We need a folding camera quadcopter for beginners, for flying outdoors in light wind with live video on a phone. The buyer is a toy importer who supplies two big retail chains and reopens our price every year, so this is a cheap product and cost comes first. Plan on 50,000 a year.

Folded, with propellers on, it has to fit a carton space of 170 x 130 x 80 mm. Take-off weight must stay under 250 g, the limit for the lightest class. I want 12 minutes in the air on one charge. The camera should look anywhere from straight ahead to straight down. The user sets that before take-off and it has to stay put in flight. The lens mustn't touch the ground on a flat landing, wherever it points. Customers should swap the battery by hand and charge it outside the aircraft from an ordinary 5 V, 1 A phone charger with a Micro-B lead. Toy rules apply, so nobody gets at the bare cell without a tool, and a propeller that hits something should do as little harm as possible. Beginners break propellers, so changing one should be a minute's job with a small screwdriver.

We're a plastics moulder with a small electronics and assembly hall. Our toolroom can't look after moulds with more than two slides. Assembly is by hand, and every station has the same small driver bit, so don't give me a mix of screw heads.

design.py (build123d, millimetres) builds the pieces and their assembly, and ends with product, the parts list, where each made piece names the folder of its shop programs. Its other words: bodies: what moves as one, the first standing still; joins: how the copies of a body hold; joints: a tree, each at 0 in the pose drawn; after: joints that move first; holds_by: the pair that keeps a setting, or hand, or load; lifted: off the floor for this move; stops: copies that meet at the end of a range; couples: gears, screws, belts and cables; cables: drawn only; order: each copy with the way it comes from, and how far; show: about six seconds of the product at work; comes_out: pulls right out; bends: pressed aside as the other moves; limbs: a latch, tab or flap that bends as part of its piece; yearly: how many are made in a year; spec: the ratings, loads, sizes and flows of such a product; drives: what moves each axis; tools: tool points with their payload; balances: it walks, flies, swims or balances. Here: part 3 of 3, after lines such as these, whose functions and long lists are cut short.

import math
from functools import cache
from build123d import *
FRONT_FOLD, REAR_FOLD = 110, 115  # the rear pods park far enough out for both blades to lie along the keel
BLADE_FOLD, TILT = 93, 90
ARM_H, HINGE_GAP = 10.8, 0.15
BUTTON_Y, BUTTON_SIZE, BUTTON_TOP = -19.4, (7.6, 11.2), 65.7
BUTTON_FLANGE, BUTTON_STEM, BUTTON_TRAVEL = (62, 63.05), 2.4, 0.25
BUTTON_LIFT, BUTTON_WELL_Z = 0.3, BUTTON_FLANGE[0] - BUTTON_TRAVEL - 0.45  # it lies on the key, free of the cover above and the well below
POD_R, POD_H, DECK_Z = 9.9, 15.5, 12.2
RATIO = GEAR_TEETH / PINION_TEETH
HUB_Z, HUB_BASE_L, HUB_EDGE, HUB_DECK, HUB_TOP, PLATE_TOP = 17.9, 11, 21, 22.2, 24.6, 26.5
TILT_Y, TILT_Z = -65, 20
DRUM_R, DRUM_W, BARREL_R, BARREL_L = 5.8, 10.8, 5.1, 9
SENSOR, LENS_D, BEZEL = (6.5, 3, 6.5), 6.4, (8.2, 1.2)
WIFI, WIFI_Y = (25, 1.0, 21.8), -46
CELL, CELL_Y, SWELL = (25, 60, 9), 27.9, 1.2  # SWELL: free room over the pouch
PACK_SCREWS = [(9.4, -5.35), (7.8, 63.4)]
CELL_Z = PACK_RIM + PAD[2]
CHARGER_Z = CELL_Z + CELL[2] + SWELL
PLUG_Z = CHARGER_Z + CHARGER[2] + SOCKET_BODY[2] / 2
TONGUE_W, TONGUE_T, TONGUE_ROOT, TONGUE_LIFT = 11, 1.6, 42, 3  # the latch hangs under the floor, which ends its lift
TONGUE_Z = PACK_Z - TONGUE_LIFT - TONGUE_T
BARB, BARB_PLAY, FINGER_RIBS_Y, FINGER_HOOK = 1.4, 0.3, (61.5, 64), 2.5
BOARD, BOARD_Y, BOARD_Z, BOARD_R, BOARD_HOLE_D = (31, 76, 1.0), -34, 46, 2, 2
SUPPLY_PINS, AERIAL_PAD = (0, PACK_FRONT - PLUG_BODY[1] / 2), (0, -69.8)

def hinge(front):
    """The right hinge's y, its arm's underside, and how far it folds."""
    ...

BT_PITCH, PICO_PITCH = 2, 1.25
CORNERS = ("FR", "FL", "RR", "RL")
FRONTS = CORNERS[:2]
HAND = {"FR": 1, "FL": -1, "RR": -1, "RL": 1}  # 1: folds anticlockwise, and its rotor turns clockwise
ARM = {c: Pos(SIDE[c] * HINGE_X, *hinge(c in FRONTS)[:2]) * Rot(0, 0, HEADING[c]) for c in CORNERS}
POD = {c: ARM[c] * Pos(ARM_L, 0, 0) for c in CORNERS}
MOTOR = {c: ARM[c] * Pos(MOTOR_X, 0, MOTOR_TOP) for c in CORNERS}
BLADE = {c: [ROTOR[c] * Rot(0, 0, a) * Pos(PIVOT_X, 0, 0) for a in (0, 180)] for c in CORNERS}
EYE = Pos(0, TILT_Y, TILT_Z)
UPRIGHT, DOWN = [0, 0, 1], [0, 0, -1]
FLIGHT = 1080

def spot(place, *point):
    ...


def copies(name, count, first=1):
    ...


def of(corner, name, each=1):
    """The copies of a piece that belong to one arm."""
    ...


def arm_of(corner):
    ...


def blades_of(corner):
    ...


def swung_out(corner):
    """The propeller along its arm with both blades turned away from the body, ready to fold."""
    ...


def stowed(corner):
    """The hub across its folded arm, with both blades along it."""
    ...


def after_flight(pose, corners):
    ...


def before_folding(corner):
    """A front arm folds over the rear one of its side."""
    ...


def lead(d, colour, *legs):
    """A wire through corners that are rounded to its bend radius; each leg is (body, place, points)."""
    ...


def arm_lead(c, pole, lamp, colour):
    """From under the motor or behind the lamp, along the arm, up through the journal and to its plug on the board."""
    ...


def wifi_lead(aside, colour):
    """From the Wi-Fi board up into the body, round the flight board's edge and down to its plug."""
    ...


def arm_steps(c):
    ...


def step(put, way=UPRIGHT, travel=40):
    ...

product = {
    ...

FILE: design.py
    "joins": [
        *[[*of(c, "Motor can"), arm_of(c), "press"] for c in CORNERS],  # on crush ribs, and shut in by the cover
        *[[*of(c, "Pinion"), *of(c, "Motor rotor"), "press"] for c in CORNERS],
        *[[ring, arm_of(c), "press"] for c in CORNERS for ring in of(c, "Bearing outer ring", 2)],  # a light press; shoulders, the shaft's head and the gear keep them in
        *[[*of(c, "Rotor shaft"), *of(c, "Spur gear"), "press"] for c in CORNERS],  # knurled
        *[[pin, *of(c, "Hub"), "stake"] for c in CORNERS for pin in of(c, "Blade pin", 2)],
        ["Lens case-1", "Lens case-2", "glue"], ["Lens-1", "Image module-1", "glue"],
        ["Cell pad-1", "Cell-1", "glue"], ["Cell pad-1", "Battery floor-1", "glue"],
        ["Battery socket-1", "Charging board-1", "solder"],
        *[[*of(c, "Rotor shaft"), ring, "press"] for c in CORNERS for ring in of(c, "Bearing inner ring", 2)],  # a ground push fit, size on size
        *[[part, "Flight board-1", "solder"] for part in ["Battery plug-1", "Power key-1", *copies("Motor socket", 4), *copies("Lamp socket", 2), "Camera socket-1"]],
        *[[f"{kind} plug-{k}", f"{kind} socket-{k}", "press"] for kind, count in (("Motor", 4), ("Lamp", 2), ("Camera", 1)) for k in range(1, count + 1)],  # their contacts and catches grip, and they pull out by hand
    ],
    "joints": [
        *[{"name": f"fold {c}", "type": "hinge", "on": "frame", "moves": f"arm {c}", "at": spot(ARM[c], 0, 0, ARM_H / 2), "axis": [0, 0, HAND[c]],
           "range": [0, hinge(c in FRONTS)[2]], "after": before_folding(c), "lifted": True, "holds_by": [*of(c, "Detent"), arm_of(c)]} for c in CORNERS],
        *[{"name": f"rotor {c}", "type": "hinge", "on": f"arm {c}", "moves": f"rotor {c}", "at": spot(POD[c], 0, 0, DECK_Z / 2), "axis": [0, 0, -HAND[c]]} for c in CORNERS],
        *[{"name": f"motor {c}", "type": "hinge", "on": f"arm {c}", "moves": f"motor {c}", "at": spot(MOTOR[c], 0, 0, 0), "axis": [0, 0, -HAND[c]]} for c in CORNERS],
        *[{"name": f"blade {c}{k + 1}", "type": "hinge", "on": f"rotor {c}", "moves": f"blade {c}{k + 1}", "at": spot(place, 0, 0, (HUB_DECK + HUB_TOP) / 2), "axis": UPRIGHT,
           "range": [-BLADE_FOLD, BLADE_FOLD], "holds_by": "load"} for c in CORNERS for k, place in enumerate(BLADE[c])],
        {"name": "tilt", "type": "hinge", "on": "frame", "moves": "camera", "at": [0, TILT_Y, TILT_Z], "axis": [1, 0, 0], "range": [0, TILT], "holds_by": ["O-ring-1", "Camera housing-1"]},
        {"name": "power", "type": "slide", "on": "frame", "moves": "button", "at": [0, BUTTON_Y, BUTTON_FLANGE[0]], "axis": DOWN, "range": [-BUTTON_LIFT, BUTTON_TRAVEL],
         "holds_by": ["Key plunger-1", "Power key-1"]},  # below 0 the button lifts off the plunger, which stays in its key
        {"name": "battery", "type": "slide", "on": "frame", "moves": "battery", "at": [0, CELL_Y, PLUG_Z], "axis": [0, 1, 0], "range": [0, 78], "comes_out": True,
         "after": {"latch": 5}, "holds_by": ["Battery floor-1", "Lower shell-1"]},
    ],
    "limbs": [{"name": "latch", "of": "Battery floor-1", "box": [[-TONGUE_W / 2 - 0.4, TONGUE_ROOT + 0.7, TONGUE_Z - FINGER_HOOK - 1], [TONGUE_W / 2 + 0.4, 70, TONGUE_Z + TONGUE_T + 0.3]],
               "at": [0, TONGUE_ROOT + 0.7, TONGUE_Z + TONGUE_T / 2], "axis": [1, 0, 0], "range": [0, 6.5]}],
    "stops": [
        *[{"joint": f"fold {c}", "at": at, "between": [arm_of(c), "Lower shell-1"]} for c in CORNERS for at in (0, hinge(c in FRONTS)[2])],
        *[{"joint": f"blade {c}{k + 1}", "at": at, "between": [blade, *of(c, "Hub")]} for c in CORNERS for k, blade in enumerate(blades_of(c)) for at in (-BLADE_FOLD, BLADE_FOLD)],
        {"joint": "tilt", "at": 0, "between": ["Lens case-1", "Camera housing-1"]}, {"joint": "tilt", "at": TILT, "between": ["Lens case-1", "Camera base-1"]},
        {"joint": "power", "at": -BUTTON_LIFT, "between": ["Button-1", "Top cover-1"]}, {"joint": "power", "at": BUTTON_TRAVEL, "between": ["Key plunger-1", "Power key-1"]},
        {"joint": "battery", "at": 0, "between": ["Battery case-1", "Battery plug-1"]},
    ],
    "bends": [[*of(c, "Detent"), arm_of(c)] for c in CORNERS],
    "couples": [{"follows": f"motor {c}", "drive": f"rotor {c}", "ratio": -RATIO, "between": [*of(c, "Pinion"), *of(c, "Spur gear")]} for c in CORNERS],
    # An 8520 gives 1.1 mN m for good and 2 at most; geared 6:1 at 90%, 36,000 rpm become 6,000.
    # A rotor hovers at 5,100 rpm with 52 g of lift and 5.5 mN m, and lifts 72 g at 6,000 with 7.6.
    # With 0.08 ohm in a motor's leads and switch and 0.04 in the pack, full throttle lifts 76 g a rotor at 3.7 V and 70 g at 3.5 V.
    "drives": [{"joint": f"rotor {c}", "by": [*of(c, "Motor can"), *of(c, "Motor rotor")], "rated": 0.006, "peak": 0.0108, "speed": 36000, "brake": False} for c in CORNERS],
    "tools": [{"on": "Lens case-1", "at": [0, TILT_Y - BARREL_L, TILT_Z], "payload_kg": 0}],
    "balances": True,
    # Rails. VBAT: the cell, 3.7 V, 5.8 A in hover, 11 A at full throttle and 14.8 A at most, by its tabs to the charging board, and through the blade connector J1 (15 A).
    # The pack is charged outside the aircraft, from 5 V 1 A at its Micro-B socket.
    # +3V0: regulator U5 on VBAT, 60 mA, for controller U1, inertial sensor U2, radio U3 and barometer U4.
    # Motors FR, FL, RR, RL: 1.8 A each in hover, 2.6 A at full throttle and 3.6 A for moments, from VBAT and low-side MOSFETs Q1 to Q4 (22 A), by J2 to J5 (9 A) and a pair of 26 AWG leads each.
    # U1 reads each motor's current at its shunt, R19 to R22. It holds it to 3.6 A, and turns all gates off when a blocked rotor keeps it there for 0.3 s.
    # It also holds each motor's average over 5 s to 1.95 A, which is 5.9 mN m at the rotor, by cutting all four back together.
    # Lamps: 18 mA each, switched by Q5, by J6 and J7 and a pair each. Wi-Fi board: 0.3 A, switched by Q6 and Q7, and its serial line, by J8 and four leads.
    # Image module: by its ribbon from the Wi-Fi board. Power key SW1: an input of U1, which turns all gates off, and starts only on a long press. There are no brakes or encoders.
    # Jaws on arm and cover clamp the leads at the arm's middle screw. Their plugs pass through the journal's slot.
    # The front leads lie in a fork of the lower shell, the rear ones in hooks outside the battery bay.
    "cables": [
        *[arm_lead(c, pole, False, colour) for c in CORNERS for pole, colour in zip((1, -1), ("red", "blue") if HAND[c] < 0 else ("black", "white"))],  # red and white go to the plus pin
        *[arm_lead(c, pole, True, colour) for c in FRONTS for pole, colour in ((1, "red"), (-1, "black"))],
        *[lead(0.2, colour, ("battery", Pos(), [(x, CELL_Y - CELL[1] / 2, CELL_Z + CELL[2] / 2), (x, PACK_SCREWS[0][1], CELL_Z + CELL[2] / 2), (x, PACK_SCREWS[0][1], CHARGER_Z)]))
          for x, colour in ((3.5, "red"), (-3.5, "black"))],  # the cell's flat tabs, 4 wide
        *[wifi_lead((k - 1.5) * PICO_PITCH, colour) for k, colour in enumerate(("red", "black", "yellow", "white"))],
        *[lead(0.2, "orange", ("camera", EYE, [(x, SENSOR[1] / 2, 0), (x, DRUM_R + 1.2, 0)]), ("frame", Pos(), [(x, -57, 33), (x, -51.5, 33), (x, -51.5, 20.6), (x, WIFI_Y - 1.9, 20.6)]))
          for x in (-0.4, 0, 0.4)],  # the image module's ribbon
        lead(0.6, "black", ("frame", Pos(), [(*AERIAL_PAD, BOARD_Z + BOARD[2]), (*AERIAL_PAD, 56.5), (0, -47, 58.5)])),  # quarter-wave aerial
    ],
    "order": [
        *[group for c in CORNERS for group in arm_steps(c)],
        {"group": "eye", "steps": [{"put": ["Lens case-2"]}, step(["Image module-1", "Lens-1"], [1, 0, 0]), step(["Lens case-1"], [1, 0, 0]), step(["O-ring-1"], [1, 0, 0]), step(["O-ring-2"], [-1, 0, 0])]},
        {"group": "camera", "steps": [{"put": ["Camera housing-1"]}, step(["Wi-Fi board-1"], DOWN), step(["@eye"], DOWN), step(["Camera base-1"], DOWN), step(copies("Base screw", 2), DOWN)]},
        {"group": "board", "steps": [{"put": ["Flight board-1"]}, step(["Power key-1", "Key plunger-1"]), step([*copies("Motor socket", 4), *copies("Lamp socket", 2), "Camera socket-1"]), step(["Battery plug-1"], DOWN)]},
        {"group": "top", "steps": [{"put": ["Upper shell-1"]}, step(["Button-1"]), step(["Top cover-1"]), step(copies("Cover screw", 4), DOWN, 60)]},
        {"group": "charger", "steps": [{"put": ["Charging board-1"]}, step(["Battery socket-1"])]},
        {"group": "pack", "steps": [{"put": ["Battery floor-1"]}, step(["Cell pad-1"]), step(["Cell-1"]), step(["@charger"]), step(["Battery case-1"]), step(copies("Pack screw", 4), DOWN)]},
        {"put": ["Lower shell-1"]}, step(["@camera"], DOWN), step(copies("Housing screw", 2)),
        step(copies("Detent", 4), travel=50), step(copies("Detent screw", 4), travel=50),
        step(["Battery bay-1"]), step(["@board"]), step([*copies("Board screw", 2), *copies("Bay screw", 2)]),
        *[step([f"@arm {c}"], travel=50) for c in CORNERS],
        step([*copies("Motor plug", 4), *copies("Lamp plug", 2), "Camera plug-1"]),
        step(["@top"], travel=60), step(copies("Shell screw", 6), DOWN, 60),
        *[step([f"@propeller {c}"]) for c in CORNERS], step(copies("Hub screw", 4)),
        step(["@pack"], [0, 1, 0], 85),
    ],
    "show": [
        {"move": {"power": BUTTON_TRAVEL}, "seconds": 0.2}, {"move": {"power": 0, "tilt": TILT}, "light": True, "seconds": 0.7},
        {"move": {**{f"rotor {c}": FLIGHT for c in CORNERS}, "tilt": 0}, "seconds": 2, "steady": True},
        {"move": after_flight(swung_out, CORNERS), "seconds": 0.8},
        {"move": {"fold RR": REAR_FOLD, "fold RL": REAR_FOLD}, "seconds": 0.9}, {"move": after_flight(stowed, CORNERS[2:]), "seconds": 0.5},
        {"move": {"fold FR": FRONT_FOLD, "fold FL": FRONT_FOLD}, "seconds": 0.9}, {"move": after_flight(stowed, FRONTS), "seconds": 0.5},
    ],
    "spec": {"grams": 206, "volts": 3.7, "watts": 24, "run_hours": 0.2},
}
